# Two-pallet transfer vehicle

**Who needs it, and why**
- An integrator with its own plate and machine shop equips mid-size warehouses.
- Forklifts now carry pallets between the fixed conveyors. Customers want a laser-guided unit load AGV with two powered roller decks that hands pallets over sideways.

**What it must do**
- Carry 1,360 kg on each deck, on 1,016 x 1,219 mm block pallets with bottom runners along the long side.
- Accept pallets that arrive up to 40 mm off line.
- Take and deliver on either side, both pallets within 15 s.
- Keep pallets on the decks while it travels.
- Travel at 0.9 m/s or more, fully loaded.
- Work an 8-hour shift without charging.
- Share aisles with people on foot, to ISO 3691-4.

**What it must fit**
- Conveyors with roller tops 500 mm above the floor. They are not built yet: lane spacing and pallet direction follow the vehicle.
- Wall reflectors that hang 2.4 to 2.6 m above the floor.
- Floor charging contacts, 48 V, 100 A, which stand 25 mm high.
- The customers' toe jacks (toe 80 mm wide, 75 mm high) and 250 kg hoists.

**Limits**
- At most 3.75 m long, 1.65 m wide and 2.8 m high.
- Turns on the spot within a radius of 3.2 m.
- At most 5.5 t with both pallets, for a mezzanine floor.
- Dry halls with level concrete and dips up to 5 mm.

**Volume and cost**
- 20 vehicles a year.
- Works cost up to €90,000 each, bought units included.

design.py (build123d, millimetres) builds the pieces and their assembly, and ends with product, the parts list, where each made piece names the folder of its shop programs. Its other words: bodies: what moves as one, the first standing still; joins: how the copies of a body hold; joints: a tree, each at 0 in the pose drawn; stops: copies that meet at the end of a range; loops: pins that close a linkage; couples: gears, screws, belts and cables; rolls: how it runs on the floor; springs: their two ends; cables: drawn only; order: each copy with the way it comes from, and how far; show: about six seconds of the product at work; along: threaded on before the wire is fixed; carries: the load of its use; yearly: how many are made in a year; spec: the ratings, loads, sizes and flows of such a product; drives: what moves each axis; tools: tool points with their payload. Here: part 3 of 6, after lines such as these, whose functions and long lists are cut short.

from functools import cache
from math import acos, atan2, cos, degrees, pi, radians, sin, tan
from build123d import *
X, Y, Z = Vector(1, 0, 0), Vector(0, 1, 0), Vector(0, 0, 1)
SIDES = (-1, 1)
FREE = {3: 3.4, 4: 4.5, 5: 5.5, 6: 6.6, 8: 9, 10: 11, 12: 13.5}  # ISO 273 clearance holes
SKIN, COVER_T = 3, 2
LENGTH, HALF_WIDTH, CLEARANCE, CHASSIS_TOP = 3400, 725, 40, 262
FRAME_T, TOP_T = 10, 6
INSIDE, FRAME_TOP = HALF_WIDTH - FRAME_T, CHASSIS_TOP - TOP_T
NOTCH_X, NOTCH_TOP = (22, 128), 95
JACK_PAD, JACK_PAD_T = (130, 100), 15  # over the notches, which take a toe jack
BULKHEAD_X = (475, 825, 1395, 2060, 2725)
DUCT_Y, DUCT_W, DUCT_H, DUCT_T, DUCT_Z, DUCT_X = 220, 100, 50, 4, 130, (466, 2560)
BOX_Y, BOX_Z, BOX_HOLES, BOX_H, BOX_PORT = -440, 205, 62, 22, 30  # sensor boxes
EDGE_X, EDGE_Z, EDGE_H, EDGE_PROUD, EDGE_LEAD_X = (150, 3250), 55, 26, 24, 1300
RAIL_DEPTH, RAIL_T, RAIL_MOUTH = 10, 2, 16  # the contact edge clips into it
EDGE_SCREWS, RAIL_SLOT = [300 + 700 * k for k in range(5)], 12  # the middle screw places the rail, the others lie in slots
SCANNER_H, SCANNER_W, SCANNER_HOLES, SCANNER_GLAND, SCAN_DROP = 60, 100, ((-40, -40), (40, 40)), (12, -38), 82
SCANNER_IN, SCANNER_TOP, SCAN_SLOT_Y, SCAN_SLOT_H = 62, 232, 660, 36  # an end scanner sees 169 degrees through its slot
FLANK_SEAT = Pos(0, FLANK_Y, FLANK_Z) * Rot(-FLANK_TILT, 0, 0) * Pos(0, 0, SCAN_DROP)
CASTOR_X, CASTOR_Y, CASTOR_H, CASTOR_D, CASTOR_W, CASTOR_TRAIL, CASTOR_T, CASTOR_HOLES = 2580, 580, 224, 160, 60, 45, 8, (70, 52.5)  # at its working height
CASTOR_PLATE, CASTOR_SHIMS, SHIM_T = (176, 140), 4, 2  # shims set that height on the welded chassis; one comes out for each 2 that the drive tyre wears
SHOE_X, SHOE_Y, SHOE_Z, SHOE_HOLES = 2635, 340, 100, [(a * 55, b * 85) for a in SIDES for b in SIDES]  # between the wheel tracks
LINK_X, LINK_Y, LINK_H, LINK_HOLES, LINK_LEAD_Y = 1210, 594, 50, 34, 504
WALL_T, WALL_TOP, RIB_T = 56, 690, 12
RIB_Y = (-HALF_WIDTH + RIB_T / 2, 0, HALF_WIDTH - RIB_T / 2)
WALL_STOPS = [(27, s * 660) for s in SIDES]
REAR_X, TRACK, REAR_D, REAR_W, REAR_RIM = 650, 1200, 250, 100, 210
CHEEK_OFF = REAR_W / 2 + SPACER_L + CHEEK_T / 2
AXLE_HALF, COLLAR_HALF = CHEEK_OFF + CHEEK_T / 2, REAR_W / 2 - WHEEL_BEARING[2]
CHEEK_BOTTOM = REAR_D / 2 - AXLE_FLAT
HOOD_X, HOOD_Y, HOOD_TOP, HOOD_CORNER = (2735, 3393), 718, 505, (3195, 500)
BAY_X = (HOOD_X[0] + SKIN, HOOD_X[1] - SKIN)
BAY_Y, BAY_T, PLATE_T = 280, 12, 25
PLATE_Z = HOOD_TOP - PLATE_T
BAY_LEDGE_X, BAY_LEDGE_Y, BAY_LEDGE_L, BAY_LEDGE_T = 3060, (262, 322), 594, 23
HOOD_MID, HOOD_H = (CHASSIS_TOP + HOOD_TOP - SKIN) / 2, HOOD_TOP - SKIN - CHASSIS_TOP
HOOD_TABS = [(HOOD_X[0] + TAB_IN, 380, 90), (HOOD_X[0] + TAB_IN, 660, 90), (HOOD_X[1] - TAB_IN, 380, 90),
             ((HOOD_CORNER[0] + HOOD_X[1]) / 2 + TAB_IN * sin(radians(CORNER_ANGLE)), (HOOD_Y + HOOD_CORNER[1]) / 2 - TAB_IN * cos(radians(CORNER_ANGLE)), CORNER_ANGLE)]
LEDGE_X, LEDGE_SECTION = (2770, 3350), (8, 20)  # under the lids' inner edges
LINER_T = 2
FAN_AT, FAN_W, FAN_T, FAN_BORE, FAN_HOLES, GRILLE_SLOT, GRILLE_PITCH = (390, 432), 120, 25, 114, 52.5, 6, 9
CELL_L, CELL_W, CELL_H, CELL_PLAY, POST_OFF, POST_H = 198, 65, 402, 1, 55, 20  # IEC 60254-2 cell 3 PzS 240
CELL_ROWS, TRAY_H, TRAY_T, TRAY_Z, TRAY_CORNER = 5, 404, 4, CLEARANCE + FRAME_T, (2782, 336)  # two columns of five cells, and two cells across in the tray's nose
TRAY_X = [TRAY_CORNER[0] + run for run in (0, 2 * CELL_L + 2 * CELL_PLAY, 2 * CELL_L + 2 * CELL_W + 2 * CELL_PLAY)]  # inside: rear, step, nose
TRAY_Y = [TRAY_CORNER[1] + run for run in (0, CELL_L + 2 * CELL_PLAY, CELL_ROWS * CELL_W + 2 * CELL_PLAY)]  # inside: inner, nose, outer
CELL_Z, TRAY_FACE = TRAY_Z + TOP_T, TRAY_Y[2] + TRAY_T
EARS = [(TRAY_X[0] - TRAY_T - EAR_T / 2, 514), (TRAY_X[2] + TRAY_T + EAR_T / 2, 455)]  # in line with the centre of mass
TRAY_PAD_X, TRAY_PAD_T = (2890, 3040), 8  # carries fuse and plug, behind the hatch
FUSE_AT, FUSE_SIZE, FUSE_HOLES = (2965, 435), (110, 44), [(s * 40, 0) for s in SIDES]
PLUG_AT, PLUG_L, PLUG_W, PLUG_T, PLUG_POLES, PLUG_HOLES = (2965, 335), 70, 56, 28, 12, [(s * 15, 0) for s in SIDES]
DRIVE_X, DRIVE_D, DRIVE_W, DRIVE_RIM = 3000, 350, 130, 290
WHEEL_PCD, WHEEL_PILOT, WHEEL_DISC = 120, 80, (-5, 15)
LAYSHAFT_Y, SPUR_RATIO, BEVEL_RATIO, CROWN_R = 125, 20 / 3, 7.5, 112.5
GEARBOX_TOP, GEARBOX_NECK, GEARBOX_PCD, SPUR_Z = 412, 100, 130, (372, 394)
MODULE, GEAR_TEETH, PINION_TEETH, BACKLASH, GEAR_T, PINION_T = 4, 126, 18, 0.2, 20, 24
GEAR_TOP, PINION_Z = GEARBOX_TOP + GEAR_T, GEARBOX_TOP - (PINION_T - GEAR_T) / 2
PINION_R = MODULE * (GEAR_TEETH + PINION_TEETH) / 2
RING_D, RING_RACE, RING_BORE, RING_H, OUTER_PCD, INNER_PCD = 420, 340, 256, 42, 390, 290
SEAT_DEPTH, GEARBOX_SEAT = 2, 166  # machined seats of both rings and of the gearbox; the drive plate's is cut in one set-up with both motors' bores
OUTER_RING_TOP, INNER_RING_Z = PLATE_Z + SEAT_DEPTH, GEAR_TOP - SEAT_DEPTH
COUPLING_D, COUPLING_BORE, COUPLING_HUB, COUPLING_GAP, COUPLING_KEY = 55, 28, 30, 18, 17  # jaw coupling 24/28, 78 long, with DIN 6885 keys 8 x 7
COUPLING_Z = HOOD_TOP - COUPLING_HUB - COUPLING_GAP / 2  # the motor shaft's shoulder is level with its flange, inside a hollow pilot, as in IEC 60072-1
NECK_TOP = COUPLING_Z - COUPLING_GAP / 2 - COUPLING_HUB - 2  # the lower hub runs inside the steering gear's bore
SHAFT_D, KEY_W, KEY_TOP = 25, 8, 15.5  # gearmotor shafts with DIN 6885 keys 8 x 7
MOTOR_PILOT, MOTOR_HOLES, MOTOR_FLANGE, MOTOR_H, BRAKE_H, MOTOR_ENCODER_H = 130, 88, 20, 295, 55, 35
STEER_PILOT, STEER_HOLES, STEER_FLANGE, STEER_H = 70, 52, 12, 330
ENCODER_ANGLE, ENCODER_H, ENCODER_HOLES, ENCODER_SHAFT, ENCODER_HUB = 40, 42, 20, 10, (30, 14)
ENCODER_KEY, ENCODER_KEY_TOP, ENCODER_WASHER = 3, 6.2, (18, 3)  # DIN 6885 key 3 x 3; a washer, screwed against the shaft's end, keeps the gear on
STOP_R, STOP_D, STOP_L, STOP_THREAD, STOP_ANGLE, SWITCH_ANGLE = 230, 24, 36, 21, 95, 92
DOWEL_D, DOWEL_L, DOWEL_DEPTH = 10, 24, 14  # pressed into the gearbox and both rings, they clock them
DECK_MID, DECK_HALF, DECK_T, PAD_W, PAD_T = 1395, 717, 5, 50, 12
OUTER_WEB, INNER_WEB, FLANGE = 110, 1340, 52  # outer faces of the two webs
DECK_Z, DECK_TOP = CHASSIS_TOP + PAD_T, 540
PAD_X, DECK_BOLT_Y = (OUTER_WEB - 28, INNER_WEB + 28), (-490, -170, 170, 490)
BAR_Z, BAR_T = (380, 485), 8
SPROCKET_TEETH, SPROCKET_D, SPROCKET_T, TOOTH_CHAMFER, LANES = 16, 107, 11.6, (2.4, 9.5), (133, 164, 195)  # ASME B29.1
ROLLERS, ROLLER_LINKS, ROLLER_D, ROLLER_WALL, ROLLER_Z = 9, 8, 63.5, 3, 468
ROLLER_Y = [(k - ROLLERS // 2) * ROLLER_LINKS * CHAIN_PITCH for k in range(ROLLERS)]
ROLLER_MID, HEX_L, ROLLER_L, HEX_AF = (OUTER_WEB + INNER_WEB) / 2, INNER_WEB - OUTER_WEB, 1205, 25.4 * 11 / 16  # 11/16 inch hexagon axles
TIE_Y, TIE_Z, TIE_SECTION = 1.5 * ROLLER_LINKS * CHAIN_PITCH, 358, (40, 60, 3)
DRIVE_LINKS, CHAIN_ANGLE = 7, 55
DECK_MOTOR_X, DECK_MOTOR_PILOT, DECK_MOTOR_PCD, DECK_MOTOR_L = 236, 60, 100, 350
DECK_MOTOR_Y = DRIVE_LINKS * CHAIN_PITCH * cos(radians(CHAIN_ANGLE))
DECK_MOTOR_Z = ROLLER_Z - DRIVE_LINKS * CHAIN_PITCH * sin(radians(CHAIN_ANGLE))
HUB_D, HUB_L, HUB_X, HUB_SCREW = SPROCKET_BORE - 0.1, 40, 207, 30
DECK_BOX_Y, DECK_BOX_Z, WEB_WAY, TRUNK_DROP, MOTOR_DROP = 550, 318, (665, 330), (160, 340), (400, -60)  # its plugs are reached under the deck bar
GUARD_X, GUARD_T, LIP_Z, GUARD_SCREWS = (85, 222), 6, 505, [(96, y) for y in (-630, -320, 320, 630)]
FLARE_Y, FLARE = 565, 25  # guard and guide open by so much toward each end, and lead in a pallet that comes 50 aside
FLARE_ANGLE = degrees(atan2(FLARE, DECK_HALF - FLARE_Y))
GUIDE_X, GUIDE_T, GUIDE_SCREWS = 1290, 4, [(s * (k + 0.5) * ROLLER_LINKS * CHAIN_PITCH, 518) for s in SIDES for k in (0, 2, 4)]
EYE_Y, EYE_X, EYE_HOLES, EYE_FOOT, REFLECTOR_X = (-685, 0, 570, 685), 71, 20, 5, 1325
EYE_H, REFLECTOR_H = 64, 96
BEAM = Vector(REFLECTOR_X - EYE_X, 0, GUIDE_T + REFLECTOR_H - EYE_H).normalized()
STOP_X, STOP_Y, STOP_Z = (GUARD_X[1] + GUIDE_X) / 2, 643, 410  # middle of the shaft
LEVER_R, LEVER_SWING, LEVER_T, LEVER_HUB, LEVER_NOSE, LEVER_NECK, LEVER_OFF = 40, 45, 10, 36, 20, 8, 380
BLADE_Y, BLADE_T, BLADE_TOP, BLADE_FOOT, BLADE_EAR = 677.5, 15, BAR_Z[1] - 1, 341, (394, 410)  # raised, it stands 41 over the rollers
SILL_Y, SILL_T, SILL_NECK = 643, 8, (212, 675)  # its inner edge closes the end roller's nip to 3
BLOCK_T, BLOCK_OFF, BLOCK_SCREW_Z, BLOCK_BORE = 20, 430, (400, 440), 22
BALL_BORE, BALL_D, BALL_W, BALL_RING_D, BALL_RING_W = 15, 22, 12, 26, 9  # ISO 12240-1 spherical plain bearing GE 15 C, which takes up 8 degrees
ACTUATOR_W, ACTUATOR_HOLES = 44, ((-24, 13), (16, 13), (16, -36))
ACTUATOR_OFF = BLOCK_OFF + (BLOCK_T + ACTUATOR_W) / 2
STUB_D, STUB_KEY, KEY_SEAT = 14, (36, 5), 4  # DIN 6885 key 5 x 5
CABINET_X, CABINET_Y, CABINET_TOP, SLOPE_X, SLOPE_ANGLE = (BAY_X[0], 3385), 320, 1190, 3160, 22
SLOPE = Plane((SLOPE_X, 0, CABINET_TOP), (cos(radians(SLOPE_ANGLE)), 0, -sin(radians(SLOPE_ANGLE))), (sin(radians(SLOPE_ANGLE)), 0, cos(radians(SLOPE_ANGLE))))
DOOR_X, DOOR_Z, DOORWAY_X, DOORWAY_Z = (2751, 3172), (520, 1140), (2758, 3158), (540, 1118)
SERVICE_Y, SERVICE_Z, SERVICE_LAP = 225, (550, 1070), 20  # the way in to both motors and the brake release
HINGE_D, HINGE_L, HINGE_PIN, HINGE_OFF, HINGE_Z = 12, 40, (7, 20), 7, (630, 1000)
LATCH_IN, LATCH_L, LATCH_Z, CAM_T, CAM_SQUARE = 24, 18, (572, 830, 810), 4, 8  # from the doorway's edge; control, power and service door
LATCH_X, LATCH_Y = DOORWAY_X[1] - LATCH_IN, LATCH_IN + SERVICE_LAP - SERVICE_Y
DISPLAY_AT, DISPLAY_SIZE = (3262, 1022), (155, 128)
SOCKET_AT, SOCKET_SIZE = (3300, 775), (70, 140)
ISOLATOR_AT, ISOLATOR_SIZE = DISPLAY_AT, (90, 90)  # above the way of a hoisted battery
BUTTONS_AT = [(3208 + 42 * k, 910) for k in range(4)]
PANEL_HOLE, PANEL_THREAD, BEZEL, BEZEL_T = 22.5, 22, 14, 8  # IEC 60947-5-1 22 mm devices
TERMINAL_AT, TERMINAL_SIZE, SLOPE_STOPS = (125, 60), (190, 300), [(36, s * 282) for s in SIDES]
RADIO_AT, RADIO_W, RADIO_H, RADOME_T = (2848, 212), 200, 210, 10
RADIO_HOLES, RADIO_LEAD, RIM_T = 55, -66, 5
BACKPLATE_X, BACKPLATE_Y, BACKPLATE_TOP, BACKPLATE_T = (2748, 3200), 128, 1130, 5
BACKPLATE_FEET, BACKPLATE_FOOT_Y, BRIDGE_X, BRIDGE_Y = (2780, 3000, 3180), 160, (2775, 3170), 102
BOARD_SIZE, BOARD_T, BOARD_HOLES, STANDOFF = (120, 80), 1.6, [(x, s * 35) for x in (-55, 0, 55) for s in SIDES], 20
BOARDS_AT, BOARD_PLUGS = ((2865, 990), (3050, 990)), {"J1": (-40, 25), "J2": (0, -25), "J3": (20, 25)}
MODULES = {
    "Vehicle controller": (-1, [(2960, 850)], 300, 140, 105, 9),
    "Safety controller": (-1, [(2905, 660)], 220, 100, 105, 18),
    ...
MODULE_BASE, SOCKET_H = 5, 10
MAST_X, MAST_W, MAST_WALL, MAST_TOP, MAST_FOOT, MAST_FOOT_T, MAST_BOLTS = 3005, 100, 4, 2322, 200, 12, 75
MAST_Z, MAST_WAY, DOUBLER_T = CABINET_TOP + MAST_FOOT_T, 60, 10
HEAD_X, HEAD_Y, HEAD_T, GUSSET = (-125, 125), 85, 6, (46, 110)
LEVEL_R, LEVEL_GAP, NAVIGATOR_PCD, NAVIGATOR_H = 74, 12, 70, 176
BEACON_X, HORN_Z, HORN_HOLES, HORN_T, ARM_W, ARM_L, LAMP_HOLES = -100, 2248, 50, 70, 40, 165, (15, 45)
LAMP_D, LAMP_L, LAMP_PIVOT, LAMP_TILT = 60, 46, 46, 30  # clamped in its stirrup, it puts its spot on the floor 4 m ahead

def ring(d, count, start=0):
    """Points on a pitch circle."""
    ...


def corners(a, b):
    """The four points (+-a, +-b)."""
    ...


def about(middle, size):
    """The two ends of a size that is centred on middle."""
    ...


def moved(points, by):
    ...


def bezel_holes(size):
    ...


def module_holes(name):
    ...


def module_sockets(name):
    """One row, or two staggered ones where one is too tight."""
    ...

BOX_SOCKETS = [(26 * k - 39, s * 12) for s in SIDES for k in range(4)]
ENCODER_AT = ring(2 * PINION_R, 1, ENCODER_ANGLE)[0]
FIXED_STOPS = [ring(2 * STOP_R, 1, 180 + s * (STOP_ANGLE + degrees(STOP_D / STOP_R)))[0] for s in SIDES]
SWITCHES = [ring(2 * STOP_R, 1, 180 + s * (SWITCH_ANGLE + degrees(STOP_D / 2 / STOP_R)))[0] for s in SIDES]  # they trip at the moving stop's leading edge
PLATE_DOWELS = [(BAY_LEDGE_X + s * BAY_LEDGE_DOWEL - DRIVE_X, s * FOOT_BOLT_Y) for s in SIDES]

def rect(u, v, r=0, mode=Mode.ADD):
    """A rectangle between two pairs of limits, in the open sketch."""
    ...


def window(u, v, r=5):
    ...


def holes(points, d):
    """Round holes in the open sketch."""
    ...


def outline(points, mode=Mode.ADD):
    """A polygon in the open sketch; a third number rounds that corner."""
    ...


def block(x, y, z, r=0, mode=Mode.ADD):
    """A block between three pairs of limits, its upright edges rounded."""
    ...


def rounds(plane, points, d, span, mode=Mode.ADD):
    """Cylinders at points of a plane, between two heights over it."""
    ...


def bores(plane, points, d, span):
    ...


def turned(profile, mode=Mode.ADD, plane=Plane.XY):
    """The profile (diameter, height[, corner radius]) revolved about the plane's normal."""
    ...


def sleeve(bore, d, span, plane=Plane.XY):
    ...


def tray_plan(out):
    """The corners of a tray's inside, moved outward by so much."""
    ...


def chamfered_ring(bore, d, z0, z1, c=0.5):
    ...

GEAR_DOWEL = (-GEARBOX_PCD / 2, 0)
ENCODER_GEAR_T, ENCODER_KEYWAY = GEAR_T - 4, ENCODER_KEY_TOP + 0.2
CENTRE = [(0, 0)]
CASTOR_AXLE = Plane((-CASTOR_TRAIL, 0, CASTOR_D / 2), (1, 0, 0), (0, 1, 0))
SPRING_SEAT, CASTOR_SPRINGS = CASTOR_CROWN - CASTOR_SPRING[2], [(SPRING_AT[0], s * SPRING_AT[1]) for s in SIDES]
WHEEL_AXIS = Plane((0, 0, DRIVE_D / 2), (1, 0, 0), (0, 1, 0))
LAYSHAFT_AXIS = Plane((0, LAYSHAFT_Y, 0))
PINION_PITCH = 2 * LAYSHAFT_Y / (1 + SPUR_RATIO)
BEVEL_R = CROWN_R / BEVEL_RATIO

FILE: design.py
@cache
def make_gearbox_housing():
    """Origin on the steering axis, at the floor."""
    head, seat = DRIVE_D + 5, GEARBOX_TOP + SEAT_DEPTH
    with BuildPart() as housing:
        with BuildSketch(Plane.XY.offset(head)):
            Circle(82)
            outline([(-78, -24), (78, -24), (112, LAYSHAFT_Y - 34), (-112, LAYSHAFT_Y - 34)])
            with Locations((0, LAYSHAFT_Y)):
                Circle(118)
        extrude(amount=GEARBOX_TOP - 1 - head)
        turned([(0, GEARBOX_TOP - 1), (GEARBOX_SEAT - 6, GEARBOX_TOP - 1), (GEARBOX_SEAT - 6, seat), (GEARBOX_NECK - 0.05, seat), (GEARBOX_NECK - 0.05, NECK_TOP - 1), (GEARBOX_NECK - 2, NECK_TOP), (0, NECK_TOP)])
        turned([(0, 38), (116, 38), (130, 76), (252, 76, 8), (252, 150, 20), (120, 196, 8), (0, 196)], plane=WHEEL_AXIS)
        block((-52, 52), (78, 172), (DRIVE_D / 2 + 60, head), 24)
        with BuildSketch(Plane.XZ.offset(-82)):
            outline([(-120, 190), (120, 190), (100, head), (-100, head)])  # web between bowl and head
        extrude(amount=-14)
        with BuildSketch(Plane.YZ):
            outline([(150, 215), (190, 215), (228, head), (150, head)])  # rib
        extrude(amount=7, both=True)
        rounds(WHEEL_AXIS, [(0, 100)], 22, (150, 176))  # magnetic drain plug
        rounds(Plane.YZ, [(LAYSHAFT_Y - 40, 402)], 14, (100, 128))  # breather
        # oil space and bearing seats
        turned([(0, 38), (90, 38), (90, 74), (80, 74), (80, 86), (234, 86), (234, 142), (80, 160), (80, 166), (90, 166), (90, 188), (0, 188)], Mode.SUBTRACT, WHEEL_AXIS)
        turned([(0, 255), (62, 255), (62, 322), (52, 322), (52, 352), (62, 352), (62, SPUR_Z[0]), (222, SPUR_Z[0]), (222, SPUR_Z[1]), (0, SPUR_Z[1])], Mode.SUBTRACT, LAYSHAFT_AXIS)
        turned([(0, SPUR_Z[0] - 12.05), (42, SPUR_Z[0] - 12.05), (42, SPUR_Z[0]), (56, SPUR_Z[0]), (56, 400), (68, 400), (68, 415), (40.4, 415), (40.4, NECK_TOP), (0, NECK_TOP)], Mode.SUBTRACT)
        bores(Plane.XY, ring(GEARBOX_PCD, 8, 22.5), 10, (GEARBOX_TOP - 17, seat))
        bores(Plane.XY, [GEAR_DOWEL], DOWEL_D, (GEARBOX_TOP - 12, seat))
    return housing.part


INPUT_END, ROTOR_END = COUPLING_Z - COUPLING_GAP / 2, COUPLING_Z + COUPLING_GAP / 2 - HOOD_TOP


@cache
def make_gearbox_input():
    shoulder, pitch = INPUT_END - COUPLING_HUB, PINION_PITCH - 0.5
    with BuildPart() as shaft:
        turned([(0, 361), (20, 361), (20, SPUR_Z[0]), (pitch, SPUR_Z[0]), (pitch, SPUR_Z[1] + 1), (40, SPUR_Z[1] + 1), (40, shoulder), (COUPLING_BORE, shoulder), (COUPLING_BORE, INPUT_END - 1), (COUPLING_BORE - 2, INPUT_END), (0, INPUT_END)])
        block((0, COUPLING_KEY), about(0, KEY_W), (shoulder + 1, INPUT_END - 2))
    return shaft.part


def sectors(bore, d, span, angles):
    """Jaws or petals of the coupling, 30 degrees wide."""
    for angle in angles:
        with BuildSketch(Plane.XZ.rotated((0, 0, angle - 15))) as section:
            rect((bore / 2, d / 2), span)
        revolve(section.sketch, Axis.Z, 30)


@cache
def make_coupling_hub():
    """Origin in the middle of the coupling; the hub lies below."""
    face = -COUPLING_GAP / 2
    with BuildPart() as hub:
        turned(chamfered_ring(COUPLING_BORE, COUPLING_D, face - COUPLING_HUB, face))
        sectors(COUPLING_BORE + 2, COUPLING_D - 1, (face, -face - 2), (30, 150, 270))
        block((0, COUPLING_KEY + 0.3), about(0, KEY_W), (face - COUPLING_HUB, face), mode=Mode.SUBTRACT)
        bores(Plane.YZ, [(0, face - COUPLING_HUB / 2)], 5, (COUPLING_KEY, COUPLING_D))
    return hub.part


@cache
def make_coupling_spider():
    span = about(0, COUPLING_GAP)
    with BuildPart() as spider:
        sleeve(COUPLING_BORE - 8, COUPLING_BORE + 1, about(0, COUPLING_GAP - 4))
        sectors(COUPLING_BORE + 0.5, COUPLING_D - 1, span, range(0, 360, 60))
    return spider.part


@cache
def make_gearbox_layshaft():
    wheel, cone, low = 2 * LAYSHAFT_Y - PINION_PITCH - 0.5, DRIVE_D / 2 + CROWN_R, 0.72
    with BuildPart() as shaft:
        turned([(0, DRIVE_D / 2 + low * CROWN_R), (2 * low * BEVEL_R - 0.5, DRIVE_D / 2 + low * CROWN_R), (2 * BEVEL_R - 0.5, cone), (30, cone), (30, SPUR_Z[0] + 1), (wheel, SPUR_Z[0] + 1), (wheel, SPUR_Z[1] - 1), (0, SPUR_Z[1] - 1)])
    return shaft.part


@cache
def make_gearbox_output():
    back, front, low = *WHEEL_DISC, 0.72
    with BuildPart() as shaft:
        turned([(0, back), (WHEEL_PILOT - 2, back), (WHEEL_PILOT - 0.05, back + 1), (WHEEL_PILOT - 0.05, front), (150, front), (150, 35), (50, 35), (50, 90), (2 * CROWN_R, 90), (2 * CROWN_R, LAYSHAFT_Y - BEVEL_R - 0.3),
                (2 * low * CROWN_R, LAYSHAFT_Y - low * BEVEL_R - 0.3), (2 * low * CROWN_R - 10, 104), (50, 104), (50, 186), (0, 186)])
        bores(Plane.XY, ring(WHEEL_PCD, 6), 12, (front, 35))
    return shaft.part


MOTOR_BOX = (130, 200)  # face of the terminal box from the axis, height of its gland


@cache
def make_traction_motor():
    with BuildPart() as motor:
        block((-105, 105), (-105, 105), (0, MOTOR_FLANGE), 16)
        turned([(0, -5), (MOTOR_PILOT - 2, -5), (MOTOR_PILOT - 0.05, -4), (MOTOR_PILOT - 0.05, 0), (190, 0), (190, 45), (200, 45), (200, MOTOR_H - 40), (190, MOTOR_H - 40), (190, MOTOR_H, 8), (0, MOTOR_H)])
        block((80, MOTOR_BOX[0]), (-50, 50), about(MOTOR_BOX[1], 90), 8)
        turned([(0, -5), (MOTOR_PILOT - 20, -5), (MOTOR_PILOT - 20, 2), (35.1, 2), (35.1, 30), (160, 30), (160, 75), (111, 75), (111, 225), (160, 225), (160, 270), (25.1, 270), (25.1, MOTOR_H), (0, MOTOR_H)], Mode.SUBTRACT)
        bores(Plane.XY, corners(MOTOR_HOLES, MOTOR_HOLES), FREE[12], (0, MOTOR_FLANGE))
    return motor.part


@cache
def make_traction_rotor():
    top, shoulder = MOTOR_H + BRAKE_H, ROTOR_END + COUPLING_HUB
    with BuildPart() as rotor:
        turned([(0, ROTOR_END), (COUPLING_BORE - 2, ROTOR_END), (COUPLING_BORE, ROTOR_END + 1), (COUPLING_BORE, shoulder), (35, shoulder), (35, 30.1), (42, 30.1), (42, 75), (110, 75), (110, 225), (32, 225), (32, 269.9), (25, 269.9), (25, top - 5), (12, top - 5), (12, top + 25), (0, top + 25)])
        block((0, COUPLING_KEY), about(0, KEY_W), (ROTOR_END + 2, shoulder - 1))
    return rotor.part


@cache
def make_traction_brake():
    with BuildPart() as brake:
        turned([(26, 0), (150, 0), (150, BRAKE_H, 5), (26, BRAKE_H), (26, 18), (124, 18), (124, 6), (26, 6)])
        block((70, 150), (-8, 8), (28, 34))  # hand release for towing, behind the service door
    return brake.part


@cache
def make_traction_encoder():
    with BuildPart() as encoder:
        turned([(12.2, 0), (70, 0), (70, MOTOR_ENCODER_H, 4), (0, MOTOR_ENCODER_H), (0, 28), (52, 28), (52, 10), (12.2, 10)])
    return encoder.part


STEER_NECK = HOOD_TOP - PINION_Z - PINION_T - 4  # length of the output bearing's housing

@cache
def make_steering_gearmotor():
    with BuildPart() as motor:
        block((-65, 65), (-65, 65), (0, STEER_FLANGE), 12)
        turned([(0, -STEER_NECK), (STEER_PILOT - 8, -STEER_NECK), (STEER_PILOT - 8, -22), (STEER_PILOT - 0.05, -20), (STEER_PILOT - 0.05, 0), (112, 0), (112, 110), (104, 110), (104, STEER_H, 10), (0, STEER_H)])
        bores(Plane.XY, CENTRE, 32.1, (-STEER_NECK, 40))
        bores(Plane.XY, corners(STEER_HOLES, STEER_HOLES), FREE[8], (0, STEER_FLANGE))
    return motor.part


@cache
def make_steering_shaft():
    shoulder = -STEER_NECK - 4
    end = shoulder - PINION_T + 1
    with BuildPart() as shaft:
        turned([(0, 39.9), (32, 39.9), (32, shoulder), (SHAFT_D, shoulder), (SHAFT_D, end + 1), (SHAFT_D - 2, end), (8, end), (8, end + 22), (0, end + 22)])
        block((8, KEY_TOP), about(0, KEY_W), (end + 2, shoulder - 1))
    return shaft.part


@cache
def make_steering_encoder():
    with BuildPart() as encoder:
        turned([(0, -ENCODER_H), (58, -ENCODER_H, 3), (58, 0), (19.9, 0), (19.9, PLATE_T - 1), (14, PLATE_T + 2), (14, PLATE_T + 14), (0, PLATE_T + 14)])
        bores(Plane.XY, CENTRE, ENCODER_SHAFT + 0.1, (-ENCODER_H, -16))
        bores(Plane.XY, [(0, s * ENCODER_HOLES) for s in SIDES], 5, (-13, 0))
    return encoder.part


ENCODER_END = GEARBOX_TOP + 2 - ENCODER_HUB[1] - PLATE_Z


@cache
def make_encoder_shaft():
    collar = ENCODER_END + ENCODER_HUB[1] + ENCODER_GEAR_T + 0.1  # the screw's force passes steel only
    with BuildPart() as shaft:
        rounds(Plane.XY, CENTRE, ENCODER_SHAFT - 0.02, (ENCODER_END, -16.1))  # f6
        rounds(Plane.XY, CENTRE, ENCODER_SHAFT + 4, (collar, -ENCODER_H - 1))
        block((3, ENCODER_KEY_TOP), about(0, ENCODER_KEY - 0.02), (ENCODER_END + 5, collar - 3))  # h9
        bores(Plane.XY, CENTRE, 4, (ENCODER_END, ENCODER_END + 10))
    return shaft.part


SWITCH_SPAN = (GEAR_TOP + STOP_L + 2 - HOOD_TOP, 25)


@cache
def make_steering_switch():
    with BuildPart() as switch:
        rounds(Plane.XY, CENTRE, 12, SWITCH_SPAN)
    return switch.part


DECK_MOTOR_GLAND = (72, DECK_MOTOR_X - MOTOR_DROP[0])  # across and along from the flange


@cache
def make_deck_gearmotor():
    with BuildPart() as motor:
        turned([(0, 5), (DECK_MOTOR_PILOT - 2, 5), (DECK_MOTOR_PILOT, 4), (DECK_MOTOR_PILOT, 0), (120, 0), (120, -110), (110, -110), (110, -300), (100, -300), (100, -DECK_MOTOR_L, 8), (0, -DECK_MOTOR_L)])
        block((45, DECK_MOTOR_GLAND[0]), (-28, 28), about(DECK_MOTOR_GLAND[1], 64), 4)
        bores(Plane.XY, CENTRE, 32.1, (-50, 5))
        bores(Plane.XY, ring(DECK_MOTOR_PCD, 4, 45), 10, (-18, 0))
    return motor.part


@cache
def make_deck_shaft():
    shoulder = DECK_MOTOR_X - HUB_X
    with BuildPart() as shaft:
        turned([(0, -49.9), (32, -49.9), (32, shoulder), (SHAFT_D, shoulder), (SHAFT_D, shoulder + HUB_L - 1), (SHAFT_D - 2, shoulder + HUB_L), (0, shoulder + HUB_L)])
        block((8, KEY_TOP), about(0, KEY_W), (shoulder + 3, shoulder + HUB_L - 3))
    return shaft.part


WORM_Z, WORM_MOTOR_D, WORM_MOTOR_L = -21, 42, 165


@cache
def make_stop_actuator():
    with BuildPart() as actuator:
        with BuildSketch(Plane.YZ):
            rect((-42, 24), (WORM_Z - 23, 22), 6)
            holes(CENTRE, 25.1)
            holes(ACTUATOR_HOLES, FREE[5])
        extrude(amount=ACTUATOR_W / 2, both=True)
        turned([(0, -42), (WORM_MOTOR_D - 6, -42), (WORM_MOTOR_D - 6, -52), (WORM_MOTOR_D, -52), (WORM_MOTOR_D, -WORM_MOTOR_L, 5), (0, -WORM_MOTOR_L)], plane=Plane((0, 0, WORM_Z), X, Y))
    return actuator.part


@cache
def make_actuator_quill():
    with BuildPart() as quill:
        turned(chamfered_ring(STUB_D, 25, -ACTUATOR_W / 2, ACTUATOR_W / 2))
        block((0, KEY_SEAT + STUB_KEY[1] + 0.3), about(0, STUB_KEY[1]), about(0, ACTUATOR_W), mode=Mode.SUBTRACT)
    return quill.part


# ---------------------------------------------------------------- bought electrics

def cell_row():
    """The cells of the left tray in the order of their links, from minus to plus: the centre of each, and the way to its plus post."""
    rear, front = (TRAY_X[0] + CELL_PLAY + (k + 0.5) * CELL_L for k in range(2))
    rows = [TRAY_Y[0] + CELL_PLAY + (k + 0.5) * CELL_W for k in range(CELL_ROWS)]
    nose = [Vector(TRAY_X[1] - CELL_PLAY + (k + 0.5) * CELL_W, TRAY_Y[0] + CELL_PLAY + CELL_L / 2) for k in range(2)]
    return [*((Vector(rear, y), X * (-1) ** k) for k, y in enumerate(rows[::-1])), (Vector(front, rows[0]), X), (nose[0], Y), (nose[1], -Y),
            *((Vector(front, y), X * -(-1) ** k) for k, y in enumerate(rows[1:]))]


CELLS = cell_row()
POSTS = [(centre - way * POST_OFF, centre + way * POST_OFF) for centre, way in CELLS]
TERMINALS = (POSTS[0][0], POSTS[-1][1])  # minus, plus


@cache
def make_battery(side):  # twelve 2 V cells with insulated links and post caps
    plan = lambda p: (p[0], side * p[1])
    with BuildPart() as battery:
        with BuildSketch():
            outline([(*plan(p), 6) for p in tray_plan(-CELL_PLAY)])
        extrude(amount=CELL_H - 12)
        with BuildSketch(Plane.XY.offset(CELL_H - 12)):
            for centre, way in CELLS:
                with Locations(plan(tuple(centre))):
                    RectangleRounded(CELL_L - 3, CELL_W - 3, 5, rotation=90 * abs(way.Y))
        extrude(amount=12)
        rounds(Plane.XY, [plan(tuple(centre)) for centre, _ in CELLS], 24, (CELL_H, CELL_H + 9))
        with BuildSketch(Plane.XY.offset(CELL_H)):
            for (_, plus), (minus, _) in zip(POSTS, POSTS[1:]):
                SlotCenterPoint(plan(tuple((plus + minus) / 2)), plan(tuple(plus)), 20)
        extrude(amount=8)
        for post in TERMINALS:
            block(about(post.X, 24), about(side * post.Y, 24), (CELL_H, CELL_H + POST_H + 9), 3)
    return battery.part


PLUG_TONGUE = ((PLUG_L / 2 - 12, PLUG_L / 2), (-22, 22), (5, PLUG_T - 5))


@cache
def make_battery_plug():  # the half that is screwed to the tray
    with BuildPart() as plug:
        block(about(0, PLUG_L), about(0, PLUG_W), (0, PLUG_T), 4)
        block(*PLUG_TONGUE, mode=Mode.SUBTRACT)
        bores(Plane.XY, PLUG_HOLES, FREE[6], (0, PLUG_T))
        bores(Plane.XY, PLUG_HOLES, 11, (PLUG_T - 4, PLUG_T))
    return plug.part


@cache
def make_lead_plug():  # the half on the vehicle's leads; a hand pulls it off through the hatch
    with BuildPart() as plug:
        block(about(PLUG_L, PLUG_L), about(0, PLUG_W), (1, PLUG_T), 4)
        block(*PLUG_TONGUE)
        with BuildSketch(Plane.XY.offset(1)):
            with Locations((PLUG_L, 0)), GridLocations(12, PLUG_W, 3, 2):
                Circle(3)  # grip
        extrude(amount=PLUG_T, mode=Mode.SUBTRACT)
    return plug.part


@cache
def make_main_fuse():  # a gas-tight case with a gland at each end
    with BuildPart() as holder:
        block(about(0, FUSE_SIZE[0] - 12), about(0, FUSE_SIZE[1]), (0, PLUG_T), 4)
        rounds(Plane.YZ, [(0, PLUG_T / 2)], 20, about(0, FUSE_SIZE[0]))
        bores(Plane.XY, FUSE_HOLES, FREE[6], (0, PLUG_T))
        bores(Plane.XY, FUSE_HOLES, 11, (PLUG_T - 4, PLUG_T))
    return holder.part


@cache
def make_hood_fan():  # frame, struts and motor, without the blades
    with BuildPart() as fan:
        with BuildSketch():
            RectangleRounded(FAN_W, FAN_W, 6)
            holes(CENTRE, FAN_BORE)
            holes(corners(FAN_HOLES, FAN_HOLES), FREE[4])
        extrude(amount=FAN_T)
        with BuildSketch():
            for turn in (45, -45):
                Rectangle(FAN_BORE + 4, 5, rotation=turn)
        extrude(amount=4)
        rounds(Plane.XY, CENTRE, 44, (0, FAN_T - 2))
    return fan.part


SHOE_POLES = [(0, s * 30) for s in SIDES]


@cache
def make_charging_shoe():
    with BuildPart() as shoe:
        block((-70, 70), (-100, 100), (-10, 0), 10)
        block((-70, 70), (-70, 70), (-66, -10), 10)
        rounds(Plane.XY, SHOE_POLES, 16, (0, FRAME_T + 8))
        bores(Plane.XY, SHOE_HOLES, FREE[8], (-10, 0))
    return shoe.part


@cache
def make_shoe_contact():  # it rides up on the floor plate against springs inside the shoe, and is drawn rigid
    with BuildPart() as contact:
        with BuildSketch(Plane.XZ):
            outline([(-60, -66), (60, -66), (60, -72), (42, -82), (-42, -82), (-60, -72)])
        extrude(amount=16, both=True)
    return contact.part


@cache
def make_safety_scanner():
    w = SCANNER_W / 2
    with BuildPart() as scanner:
        block((-w, w), (-w, w), (-SCANNER_H, 0), 8)
        rounds(Plane.XZ, [(0, SCANNER_GLAND[1])], 16, (w, w + SCANNER_GLAND[0]))
        bores(Plane.XY, SCANNER_HOLES, FREE[6], (-SCANNER_H, 0))
    return scanner.part


@cache
def make_scanner_head():
    with BuildPart() as head:
        turned([(0, 0), (78, 0), (78, -6), (72, -6), (90, -38), (94, -38), (94, -46, 3), (0, -46)])
    return head.part


@cache
def make_edge_rail():
    middle = sum(EDGE_X) / 2
    with BuildPart() as rail:
        with BuildSketch(Plane.YZ.offset(EDGE_X[0])):
            rect((0, RAIL_DEPTH), about(0, EDGE_H))
            window((RAIL_T, RAIL_DEPTH - RAIL_T), about(0, EDGE_H - 2 * RAIL_T), 0)
            window((RAIL_T, RAIL_DEPTH), about(0, RAIL_MOUTH), 0)
        extrude(amount=EDGE_X[1] - EDGE_X[0])
        with BuildSketch(Plane.XZ):
            with Locations(*((x, 0) for x in EDGE_SCREWS if x != middle)):
                SlotOverall(RAIL_SLOT, FREE[5])
        extrude(amount=-RAIL_T, mode=Mode.SUBTRACT)
        bores(Plane.XZ, [(middle, 0)], FREE[5], (-RAIL_T, 0))
        bores(Plane.XZ, [(EDGE_LEAD_X, 0)], 10.5, (-RAIL_T, 0))
    return rail.part


@cache
def make_contact_edge():
    lip, neck = RAIL_DEPTH - RAIL_T, RAIL_MOUTH / 2
    half = [(lip - 2.5, neck - 1), (lip, neck + 0.7), (lip, neck), (RAIL_DEPTH, neck), (RAIL_DEPTH, EDGE_H / 2), (EDGE_PROUD, EDGE_H / 2, 8)]
    with BuildPart() as edge:
        with BuildSketch(Plane.YZ.offset(EDGE_X[0])):
            outline([*half, *((p[0], -p[1], *p[2:]) for p in half[::-1])])
        extrude(amount=EDGE_X[1] - EDGE_X[0])
    return edge.part


@cache
def make_sensor_box():
    with BuildPart() as box:
        block(about(0, 2 * BOX_HOLES + 16), (-27, 27), (0, BOX_H), 6)
        rounds(Plane.XY, BOX_SOCKETS, 14, (BOX_H, BOX_PORT))
        bores(Plane.XY, [(s * BOX_HOLES, 0) for s in SIDES], FREE[5], (0, BOX_H))
    return box.part


def footed(width, depth, high, spread):
    """A small sensor on a foot with two M4 holes, spread apart on Y."""
    block(about(0, depth), about(0, 2 * spread + 12), (0, EYE_FOOT), 3)
    block(about(0, depth), about(0, width), (EYE_FOOT, high), 3)
    bores(Plane.XY, [(0, s * spread) for s in SIDES], FREE[4], (0, EYE_FOOT))


@cache
def make_photocell():
    with BuildPart() as eye:
        footed(30, 24, EYE_H + 14, EYE_HOLES)
        rounds(Plane((0, 0, EYE_H), Y, BEAM), CENTRE, 18, (10, 16))
    return eye.part


@cache
def make_reflector():
    with BuildPart() as reflector:
        footed(28, 18, 20, EYE_HOLES)
        rounds(Plane.YZ, [(0, REFLECTOR_H)], 28, (-7, 7))
        block((-5, 5), (-12, 12), (20, REFLECTOR_H), 2)
    return reflector.part


@cache
def make_station_link():
    with BuildPart() as link:
        footed(54, 50, LINK_H, LINK_HOLES)
    return link.part


@cache
def make_module(name):
    w, h, depth = MODULES[name][2:5]
    with BuildPart() as module:
        block(about(0, w), about(0, h), (0, MODULE_BASE), 4)
        block(about(0, w - 4), about(0, h - 28), (MODULE_BASE, depth), 4)
        if h > 120:
            with BuildSketch(Plane.XY.offset(depth)):
                with Locations((0, 20)), GridLocations(14, 1, int(w // 14) - 2, 1):
                    Rectangle(6, h / 2 - 22)
            extrude(amount=-6, mode=Mode.SUBTRACT)
        rounds(Plane.XY, module_sockets(name), 15, (depth, depth + SOCKET_H))
        bores(Plane.XY, module_holes(name), FREE[5], (0, MODULE_BASE))
    return module.part


PANEL_DEPTH = 50


def bezel(size, depth=PANEL_DEPTH):
    """Bezel, screw holes and the body behind the panel."""
    block(about(0, size[0]), about(0, size[1]), (0, BEZEL_T), 5)
    if depth:
        block(about(0, size[0] - 2 * BEZEL), about(0, size[1] - 2 * BEZEL), (-depth, 0), 4)
    bores(Plane.XY, bezel_holes(size), FREE[3], (0, BEZEL_T))


@cache
def make_display():
    with BuildPart() as display:
        bezel(DISPLAY_SIZE)
        block(about(0, DISPLAY_SIZE[0] - 34), about(0, DISPLAY_SIZE[1] - 36), (BEZEL_T - 2, BEZEL_T), 2, Mode.SUBTRACT)
    return display.part


@cache
def make_pendant_socket():
    with BuildPart() as socket:
        bezel(SOCKET_SIZE)
        block((-22, 22), (-54, 54), (BEZEL_T, 11), 8)  # a flat cover, which a hoisted battery passes
    return socket.part


@cache
def make_isolator():
    with BuildPart() as switch:
        bezel(ISOLATOR_SIZE, 70)
        rounds(Plane.XY, CENTRE, 56, (BEZEL_T, 18))
        block((-7, 7), (-34, 34), (18, 40), 5)
    return switch.part


@cache
def make_terminal():
    w, h = TERMINAL_SIZE
    with BuildPart() as terminal:
        bezel(TERMINAL_SIZE, 0)
        block(about(0, w - 24), about(0, h - 24), (BEZEL_T, 56), 12)
        block(about(0, w - 60), about(0, h - 70), (53, 56), 4, Mode.SUBTRACT)
        rounds(Plane.XY, CENTRE, 20, (-12, 0))
    return terminal.part


STEM = 36  # length of a 22 mm device behind its collar


@cache
def make_panel_device(head):
    """A 22 mm device: its stem, and the profile of what stands on the panel."""
    with BuildPart() as device:
        turned([(0, -STEM), (PANEL_THREAD - 2, -STEM), (PANEL_THREAD, 1 - STEM), (PANEL_THREAD, 0), *head])
    return device.part


MUSHROOM = ((32, 0), (32, 10), (22, 10), (22, 18), (40, 18), (40, 30, 8), (0, 32))
BUTTON = ((29, 0), (29, 9), (23, 9), (23, 12, 1), (0, 12))
BEACON = ((44, 0), (44, 12), (40, 12), (38, 46, 14), (0, 46))


@cache
def make_radio():
    with BuildPart() as radio:
        block(about(0, 2 * RADIO_HOLES + 14), (-32, 32), (0, EYE_FOOT), 4)
        block((-46, 46), (-32, 32), (EYE_FOOT, 45), 4)
        rounds(Plane.XY, [(s * 30, 0) for s in SIDES], 10, (45, RADIO_H - 4))
        block((-45, 45), (-45, 45), (RADIO_H - 4, RADIO_H + 3), 6)  # patch antenna, just under the plastic lid
        bores(Plane.XY, [(s * RADIO_HOLES, 0) for s in SIDES], FREE[3], (0, EYE_FOOT))
    return radio.part


@cache
def make_navigation_scanner():
    with BuildPart() as scanner:
        block((-50, 50), (-50, 50), (0, 100), 22)
        turned([(0, 100), (96, 100), (96, 112), (74, 122), (68, NAVIGATOR_H - 12), (72, NAVIGATOR_H - 12), (72, NAVIGATOR_H, 6), (0, NAVIGATOR_H)])
        bores(Plane.XY, ring(NAVIGATOR_PCD, 3, 60), 6, (0, 14))
    return scanner.part


@cache
def make_horn():
    with BuildPart() as horn:
        block((-60, 60), (-68, 68), (0, HORN_T), 14)
        turned([(0, HORN_T), (70, HORN_T), (40, HORN_T - 8), (0, HORN_T - 8)], Mode.SUBTRACT)
        bores(Plane.XY, [(0, s * HORN_HOLES) for s in SIDES], FREE[4], (0, HORN_T))
        bores(Plane.XY, [(0, s * HORN_HOLES) for s in SIDES], 12, (6, HORN_T))
    return horn.part


@cache
def make_warning_lamp():
    """Origin on its pivot; it shines along X."""
    back, front = about(0, LAMP_L)
    with BuildPart() as lamp:
        turned([(0, back), (LAMP_D, back, 5), (LAMP_D, front), (LAMP_D - 10, front), (LAMP_D - 12, front - 4), (0, front - 4)], plane=Plane.YZ)
        rounds(Plane.XZ, CENTRE, 18, about(0, LAMP_D + 2))
        for s in SIDES:
            bores(Plane.XZ, CENTRE, 6, (s * (LAMP_D / 2 + 1), s * (LAMP_D / 2 - 9)))
    return lamp.part


@cache
def make_lamp_stirrup():
    """Origin at the middle of the arm's end."""
    inside, top = LAMP_D / 2 + 1, ARM_W / 2 + EYE_FOOT
    with BuildPart() as stirrup:
        block((-LAMP_HOLES[1] - 10, SKIN), (-13, 13), (ARM_W / 2, top), 2)
        block((0, SKIN), about(0, 2 * inside), (-12, top))
        for s in SIDES:
            with BuildSketch(Plane.XZ.offset(s * inside)):
                outline([(0, -12), (LAMP_PIVOT + 12, -12, 10), (LAMP_PIVOT + 12, 12, 10), (0, top)])
                holes([(LAMP_PIVOT, 0)], FREE[6])
            extrude(amount=s * SKIN)
        bores(Plane.YZ, CENTRE, 14, (0, SKIN))
        bores(Plane.XY, [(-x, 0) for x in LAMP_HOLES], FREE[4], (ARM_W / 2, top))
    return stirrup.part


# ---------------------------------------------------------------- where the copies stand

def facing(point, way, x=None):
    """A place at the point, with its Z along way."""
    return Location(Plane(point, x_dir=x, z_dir=way))


def left_and_right(z):
    """A piece of the +Y side that is turned over for the -Y side, about height z."""
    return [Pos(0, 0, z) * Rot(180, 0, 0), Pos(0, 0, z)]


def on(bases, places):
    return [base * place for base in bases for place in places]


def level(points, z, way=Z):
    """Places at plan points, at one height."""
    return [facing((x, y, z), way, X) for x, y in points]


def upright(side, y, points):
    """Places at points (x, z) of a wall that looks toward that side."""
    return [facing((x, side * y, z), side * Y, -side * X) for x, z in points]


def flares(face, way, t):
    """The two flares of a lip at x = face that looks that way."""
    return [Pos(face, s * FLARE_Y) * Rot(0, 0, s * (90 + way * FLARE_ANGLE)) * Pos(0, s * way * t / 2) for s in SIDES]


HERE = [Location()]
DECKS = [Location(), Pos(2 * DECK_MID, 0, 0) * Rot(0, 0, 180)]
SWIVEL, DRIVE_SEAT, MAST = Pos(DRIVE_X, 0, 0), Pos(DRIVE_X, 0, HOOD_TOP), Pos(MAST_X, 0, 0)
WHEEL = SWIVEL * Location(WHEEL_AXIS)
REAR_AXLES = [facing((REAR_X, s * TRACK / 2, REAR_D / 2), Y, -Z) for s in SIDES]
BOTH_ENDS = [Location(), Rot(180, 0, 0)]
CHEEKS = [(REAR_X, s * TRACK / 2 + k * CHEEK_OFF) for s in SIDES for k in SIDES]
END_SCANNERS = [Pos(x, 0, SCANNER_TOP) for x in (SCANNER_IN, LENGTH - SCANNER_IN)]
PERCHES = on(DECKS, [Pos(DECK_MID, 0) * Rot(0, 0, 180)])
SCANNERS = END_SCANNERS + on(PERCHES, [FLANK_SEAT])
CASTORS = [Pos(CASTOR_X, s * CASTOR_Y) for s in SIDES]
COUPLING = on([SWIVEL * Pos(0, 0, COUPLING_Z)], BOTH_ENDS)
ENCODER = Pos(DRIVE_X + ENCODER_AT[0], ENCODER_AT[1], 0)
ENCODER_PHASE = ENCODER_ANGLE + 180 + 180 / PINION_TEETH + ENCODER_ANGLE * GEAR_TEETH / PINION_TEETH
PINION = Pos(DRIVE_X + PINION_R, 0, 0) * Rot(0, 0, 180 + 180 / PINION_TEETH)
ENCODER_GEAR = ENCODER * Rot(0, 0, ENCODER_PHASE) * Pos(0, 0, GEARBOX_TOP + 2)
ROLLER_AXES = [facing((ROLLER_MID, y, ROLLER_Z), X, Y) for y in ROLLER_Y]
CHAIN_WAY = Vector(0, cos(radians(CHAIN_ANGLE)), -sin(radians(CHAIN_ANGLE)))
DECK_MOTOR = facing((DECK_MOTOR_X, DECK_MOTOR_Y, DECK_MOTOR_Z), -X, -Y)
DECK_SHAFT = facing((DECK_MOTOR_X, DECK_MOTOR_Y, DECK_MOTOR_Z), -X, Z)
HUB = DECK_SHAFT * Pos(0, 0, DECK_MOTOR_X - HUB_X)
STOPS = [Pos(STOP_X, s * STOP_Y, STOP_Z) * Rot(0, 0, 90 - 90 * s) for s in SIDES]  # Y points outward
STOP_SHAFTS = [facing(at.position, X, Z) for at in STOPS]
STOP_BEARINGS = on(on(DECKS, STOPS), [facing((s * (BLOCK_OFF + (BALL_RING_W - BLOCK_T) / 2), 0, 0), -s * X, Z) for s in SIDES])
SENSOR_BOXES = [facing((BULKHEAD_X[k] - FRAME_T / 2, BOX_Y, BOX_Z), -X, Y) for k in (0, 2)] + on(DECKS, [facing((OUTER_WEB + DECK_T, DECK_BOX_Y, DECK_BOX_Z), X, -Y)])
LINKS = on(DECKS, [Pos(LINK_X, -LINK_Y, CHASSIS_TOP + SKIN) * Rot(0, 0, 90)])
PLUGS, FUSES = ([facing((x, s * (TRAY_FACE + TRAY_PAD_T), z), s * Y, X) for s in SIDES] for x, z in (PLUG_AT, FUSE_AT))
# Each door: its hinge line, its latch, the way to its free edge and the way out
DOORS = [*(((DOOR_X[0] - HINGE_OFF, s * (CABINET_Y + HINGE_OFF)), (LATCH_X, s * (CABINET_Y + SKIN), z), X, s * Y) for s, z in zip(SIDES, LATCH_Z)),
         ((CABINET_X[1] + HINGE_OFF, SERVICE_Y + HINGE_OFF), (CABINET_X[1] + SKIN, LATCH_Y, LATCH_Z[2]), -Y, X)]
LATCHES = [facing(latch, out, along) for _, latch, along, out in DOORS]
ON_MODULES = {name: upright(m[0], BACKPLATE_Y, m[1]) for name, m in MODULES.items()}
BOARDS = upright(-1, BACKPLATE_Y - BACKPLATE_T + STANDOFF, BOARDS_AT)
DISPLAY, SOCKET = upright(-1, CABINET_Y, [DISPLAY_AT, SOCKET_AT])
ISOLATOR = upright(1, CABINET_Y, [ISOLATOR_AT])[0]
TERMINAL = Location(SLOPE) * Pos(*TERMINAL_AT)
STOP_BUTTONS = level(WALL_STOPS, WALL_TOP) + [Location(SLOPE) * Pos(*p) for p in SLOPE_STOPS]
PUSH_BUTTONS = upright(-1, CABINET_Y, BUTTONS_AT)
BEACON_PLACE = MAST * Pos(BEACON_X, 0, MAST_TOP + HEAD_T)
HORN = upright(-1, MAST_W / 2, [(MAST_X, HORN_Z)])[0]
LAMP = MAST * Pos(MAST_W / 2 + ARM_L, 0, MAST_TOP - ARM_W / 2)
SPOT = LAMP * Pos(LAMP_PIVOT, 0) * Rot(0, LAMP_TILT, 0)
RADIO = Pos(*RADIO_AT, CABINET_TOP)
EDGES = [Pos(0, 0, EDGE_Z) * turn * Pos(0, HALF_WIDTH) for turn in BOTH_ENDS[::-1]]
NUT_H, THIN_NUT, PANEL_NUT = 4, 3, (PANEL_THREAD, 28, 6)

AT = {
    "Side plate": [Pos(0, s * (HALF_WIDTH - FRAME_T / 2)) for s in SIDES],
    "End plate": [Pos(x, 0) for x in (FRAME_T / 2, LENGTH - FRAME_T / 2)],
    "Bulkhead": [Pos(x, 0) for x in BULKHEAD_X],
    "Cable duct": [Pos(DUCT_X[0], s * DUCT_Y, DUCT_Z) for s in SIDES],
    "Wheel cheek": level(CHEEKS, 0),
    "Bay cheek": [Pos(0, s * (BAY_Y - BAY_T / 2)) for s in SIDES],
    "Bay ledge": [Pos(BAY_LEDGE_X, 0, PLATE_Z) * Rot(0, 0, 90 - 90 * s) for s in SIDES],
    "Plate dowel": on([SWIVEL], level(PLATE_DOWELS, PLATE_Z - DOWEL_L / 2)),
    "Bay back": [Pos(BAY_X[0], 0)],
    "Battery floor": left_and_right(CLEARANCE + FRAME_T / 2),
    "Jack pad": level(moved(corners(LENGTH / 2 - FRAME_T - JACK_PAD[0] / 2, INSIDE - JACK_PAD[1] / 2), (LENGTH / 2, 0)), NOTCH_TOP),
    "Castor plate": on(left_and_right(CASTOR_H + CASTOR_SHIMS * SHIM_T + PAD_T / 2), [Pos(CASTOR_X, CASTOR_Y)]),
    "Castor shim": on(CASTORS, [Pos(0, 0, CASTOR_H + k * SHIM_T) for k in range(CASTOR_SHIMS)]),
    "Castor head": CASTORS,
    "Castor fork": CASTORS,
    "Castor arm": CASTORS,
    "Castor spring": on(CASTORS, level(CASTOR_SPRINGS, SPRING_SEAT)),
    "Castor wheel": on(CASTORS, [Location(CASTOR_AXLE)]),
    "Scanner shelf": [END_SCANNERS[0] * Rot(0, 0, 180), END_SCANNERS[1]],
    "Scanner bracket": PERCHES,
    "Shoe bracket": [Pos(SHOE_X, SHOE_Y, SHOE_Z)],
    "Top plate": [Pos(0, 0, FRAME_TOP)],
    "Deck pad": on(DECKS, [Pos(PAD_X[0], 0, CHASSIS_TOP)]),
    "Centre pad": on(DECKS, [Pos(PAD_X[1], 0, CHASSIS_TOP)]),
    "Motor pad": on(DECKS, [Pos(DECK_MOTOR_X, DECK_MOTOR_Y, FRAME_TOP)]),
    "Drive plate": [DRIVE_SEAT],
    "Lid ledge": [Pos(0, s * (CABINET_Y + LEDGE_SECTION[0] / 2), HOOD_TOP - SKIN - LEDGE_SECTION[1] / 2) for s in SIDES],
    "Rear rib": [Pos(0, y) for y in RIB_Y],
    "Rear wall": HERE,
    "Rear cover": HERE,
    "Hood wall": [Pos(0, 0, HOOD_MID)],
    "Left hood wall": [Pos(0, 0, HOOD_MID)],
    "Hood fan": [facing((BAY_X[1], s * FAN_AT[0], FAN_AT[1]), -X, Y) for s in SIDES],
    "Hood tab": [Pos(x, s * y, HOOD_TOP - SKIN) * Rot(0, 0, s * turn) for s in SIDES for x, y, turn in HOOD_TABS],
    "Hood lid": left_and_right(HOOD_TOP - SKIN / 2),
    "Lid liner": left_and_right(HOOD_TOP - SKIN - LINER_T / 2),
    "Battery hatch": [Pos(0, s * (HOOD_Y + SKIN / 2), HOOD_MID) for s in SIDES],
    "Nose cover": [Pos(BAY_X[1], 0)],
    "Floor cover": on(DECKS, [Pos(0, 0, CHASSIS_TOP)]),
    "Link guard": DECKS,
    "Antistatic strap": [Pos(BULKHEAD_X[-1] - FRAME_T / 2, BOX_Y + BOX_HOLES)],
    "Tray floor": left_and_right(TRAY_Z + TOP_T / 2),
    "Tray wall": left_and_right(CELL_Z + TRAY_H / 2),
    "Tray side": left_and_right(CELL_Z + TRAY_H / 2),
    "Tray ear": [Pos(x, s * y) for s in SIDES for x, y in EARS],
    "Tray pad": [Pos(0, s * (TRAY_FACE + TRAY_PAD_T / 2)) for s in SIDES],
    "Battery": [Pos(0, 0, CELL_Z)],
    "Left battery": [Pos(0, 0, CELL_Z)],
    "Battery plug": PLUGS,
    "Lead plug": PLUGS,
    "Main fuse": FUSES,
    "Rear axle": REAR_AXLES,
    "Rear wheel": REAR_AXLES,
    "Rear tyre": REAR_AXLES,
    "Wheel bearing inner": on(on(REAR_AXLES, BOTH_ENDS), [Pos(0, 0, COLLAR_HALF)]),
    "Wheel bearing outer": on(on(REAR_AXLES, BOTH_ENDS), [Pos(0, 0, COLLAR_HALF)]),
    "Wheel spacer": on(on(REAR_AXLES, BOTH_ENDS), [Pos(0, 0, REAR_W / 2)]),
    "Axle keeper": level(CHEEKS, CHEEK_BOTTOM),
    "Slewing outer ring": [SWIVEL * Pos(0, 0, OUTER_RING_TOP)],
    "Slewing inner ring": [SWIVEL * Pos(0, 0, INNER_RING_Z)],
    "Steering gear": [SWIVEL * Pos(0, 0, GEARBOX_TOP)],
    "Gear dowel": [SWIVEL * Pos(*GEAR_DOWEL, GEARBOX_TOP - 11)],
    "Ring dowel": on([SWIVEL], level(ring(INNER_PCD, 1), INNER_RING_Z - DOWEL_L / 2) + level(ring(OUTER_PCD, 1), OUTER_RING_TOP - DOWEL_L / 2)),
    "Steering stop": on([SWIVEL], [Pos(-STOP_R, 0, GEAR_TOP), *level(FIXED_STOPS, PLATE_Z, -Z)]),
    "Gearbox housing": [SWIVEL],
    "Gearbox input pinion": [SWIVEL],
    "Gearbox layshaft": [SWIVEL * Location(LAYSHAFT_AXIS)],
    "Gearbox wheel shaft": [WHEEL],
    "Pinion foot bearing": [SWIVEL * Pos(0, 0, SPUR_Z[0] - 12.05)],
    "Pinion neck bearing": [SWIVEL * Pos(0, 0, 400)],
    "Layshaft bearing": [SWIVEL * Pos(0, LAYSHAFT_Y, z) for z in (306, 352)],
    "Taper roller bearing": [WHEEL * Pos(0, 0, z) for z in (52, 166)],
    "Wheel shaft seal": [WHEEL * Pos(0, 0, 38)],
    "Drive wheel": [WHEEL],
    "Drive tyre": [WHEEL],

    "Traction motor": [DRIVE_SEAT],
    "Traction rotor": [DRIVE_SEAT],
    "Coupling hub": COUPLING,
    "Coupling spider": COUPLING[:1],
    "Traction brake": [DRIVE_SEAT * Pos(0, 0, MOTOR_H)],
    "Brake disc": [DRIVE_SEAT * Pos(0, 0, MOTOR_H + 6.3)],
    "Traction encoder": [DRIVE_SEAT * Pos(0, 0, MOTOR_H + BRAKE_H)],
    "Encoder disc": [DRIVE_SEAT * Pos(0, 0, MOTOR_H + BRAKE_H + 16)],
    "Steering gearmotor": [DRIVE_SEAT * Pos(PINION_R, 0)],
    "Steering shaft": [PINION * Pos(0, 0, HOOD_TOP)],
    "Steering pinion": [PINION * Pos(0, 0, PINION_Z)],
    "Pinion washer": [PINION * Pos(0, 0, PINION_Z)],
    "Steering encoder": [ENCODER * Pos(0, 0, PLATE_Z)],
    "Encoder shaft": [ENCODER * Rot(0, 0, ENCODER_PHASE) * Pos(0, 0, PLATE_Z)],
    "Encoder gear": [ENCODER_GEAR],
    "Encoder washer": [ENCODER_GEAR * Pos(0, 0, -ENCODER_HUB[1])],
    "Steering limit switch": on([DRIVE_SEAT], level(SWITCHES, 0)),
    "Switch nut": on([DRIVE_SEAT], level(SWITCHES, 0)),
    "Outer frame": DECKS,
    "Inner frame": DECKS,
    "Deck bar": on(DECKS, [Pos(0, s * (DECK_HALF + BAR_T / 2)) for s in SIDES]),
    "Deck tie": on(DECKS, [Pos(OUTER_WEB + DECK_T, s * TIE_Y, TIE_Z) * turn for s, turn in zip(SIDES, BOTH_ENDS[::-1])]),
    "Stop sill": on(DECKS, left_and_right(BAR_Z[1] - SILL_T / 2)),
    "Roller tube": on(DECKS, ROLLER_AXES),
    "Roller axle": on(on(DECKS, ROLLER_AXES), [Pos(0, 0, -DECK_T)]),
    "Roller bearing shell": on(on(on(DECKS, ROLLER_AXES), BOTH_ENDS), [Pos(0, 0, -ROLLER_L / 2)]),
    "Roller bearing race": on(on(on(DECKS, ROLLER_AXES), BOTH_ENDS), [Pos(0, 0, -ROLLER_L / 2)]),
    "Sprocket": on(DECKS, [*(facing((x, y, ROLLER_Z), X, Y) for y in ROLLER_Y for x in LANES[:2]), facing((LANES[2], 0, ROLLER_Z), X, CHAIN_WAY), facing((LANES[2], DECK_MOTOR_Y, DECK_MOTOR_Z), X, CHAIN_WAY)]),
    "Roller chain": on(DECKS, [facing((LANES[k % 2], y, ROLLER_Z), X, Y) for k, y in enumerate(ROLLER_Y[:-1])]),
    "Drive chain": on(DECKS, [facing((LANES[2], 0, ROLLER_Z), X, CHAIN_WAY)]),
    "Motor bracket": on(DECKS, [Pos(DECK_MOTOR_X, DECK_MOTOR_Y, CHASSIS_TOP)]),
    "Deck gearmotor": on(DECKS, [DECK_MOTOR]),
    "Deck motor shaft": on(DECKS, [DECK_SHAFT]),
    "Sprocket hub": on(DECKS, [HUB]),
    "Chain guard": DECKS,
    "Guard flare": on(DECKS, flares(GUARD_X[1], 1, GUARD_T)),
    "Guard cap": on(DECKS, [Pos(0, s * (DECK_HALF - SKIN / 2)) for s in SIDES]),
    "Finger comb": DECKS,
    "Chain pan": DECKS,
    "Left chain pan": DECKS,
    "Drive guard": DECKS,
    "Centre guide": DECKS,
    "Guide flare": on(DECKS, flares(GUIDE_X, -1, GUIDE_T)),
    "Photocell": on(DECKS, level([(EYE_X, y) for y in EYE_Y], DECK_TOP)),
    "Reflector": on(DECKS, level([(REFLECTOR_X, y) for y in EYE_Y], DECK_TOP + GUIDE_T)),
    "Stop blade": on(DECKS, [Pos(STOP_X, s * BLADE_Y) for s in SIDES]),
    "Stop shaft": on(DECKS, STOP_SHAFTS),
    "Stop lever": on(on(DECKS, STOPS), [Pos(s * LEVER_OFF, 0) * Rot(-LEVER_SWING, 0, 0) for s in SIDES]),
    "Stop key": on(on(DECKS, STOP_SHAFTS), [Pos(0, 0, ACTUATOR_OFF)]),
    "Stop block": on(on(DECKS, STOPS), [Pos(BLOCK_OFF, 0)]),
    "Left stop block": on(on(DECKS, STOPS), [Pos(-BLOCK_OFF, 0)]),
    "Stop bearing inner": STOP_BEARINGS,
    "Stop bearing outer": STOP_BEARINGS,
    "Stop actuator": on(DECKS, [Pos(ACTUATOR_OFF, 0) * at for at in STOPS]),
    "Actuator quill": on(on(DECKS, STOP_SHAFTS), [Pos(0, 0, ACTUATOR_OFF)]),
    "Cabinet shell": HERE,
    "Control side": [Pos(0, SKIN / 2 - CABINET_Y)],
    "Power side": [Pos(0, CABINET_Y - SKIN / 2)],
    "Cabinet foot": left_and_right(HOOD_TOP + DOUBLER_T / 2),
    "Mast doubler": [MAST * Pos(0, 0, CABINET_TOP - SKIN)],
    "Control door": [Pos(0, -CABINET_Y - SKIN / 2)],
    "Power door": [Pos(0, CABINET_Y + SKIN / 2)],
    "Service door": HERE,
    "Door pane": [Pos(0, SKIN / 2 - CABINET_Y)],
    "Hinge pin": [facing((*line, z), Z, -out) for line, _, _, out in DOORS for z in HINGE_Z],
    "Hinge socket": [facing((*line, z), Z, along) for line, _, along, _ in DOORS for z in HINGE_Z],
    "Latch housing": LATCHES,
    "Latch spindle": LATCHES,
    "Latch cam": LATCHES,
    "Latch nut": on(LATCHES, [Pos(0, 0, -SKIN) * BOTH_ENDS[1]]),
    "Control backplate": HERE,
    "Power backplate": HERE,
    "Backplate bridge": [Pos(x, 0, BACKPLATE_TOP) for x in BRIDGE_X],
    "Deck board": BOARDS,
    "Board standoff": on(BOARDS, level(BOARD_HOLES, -STANDOFF)),
    **ON_MODULES,
    "Display": [DISPLAY],
    "Pendant socket": [SOCKET],
    "Isolator": [ISOLATOR],
    "Touch terminal": [TERMINAL],
    "Stop button": STOP_BUTTONS,
    "Push button": PUSH_BUTTONS,
    "Beacon": [BEACON_PLACE],
    "Panel nut": on(STOP_BUTTONS + PUSH_BUTTONS, [Pos(0, 0, -SKIN) * BOTH_ENDS[1]]) + [BEACON_PLACE * Pos(0, 0, -HEAD_T) * BOTH_ENDS[1]],
    "Radio case": [RADIO],
    "Radio rim": [RADIO * Pos(0, 0, RADIO_H)],
    "Radome": [RADIO * Pos(0, 0, RADIO_H + RIM_T)],
    "Radio": [RADIO],
    "Mast tube": [MAST * Pos(0, 0, MAST_Z)],
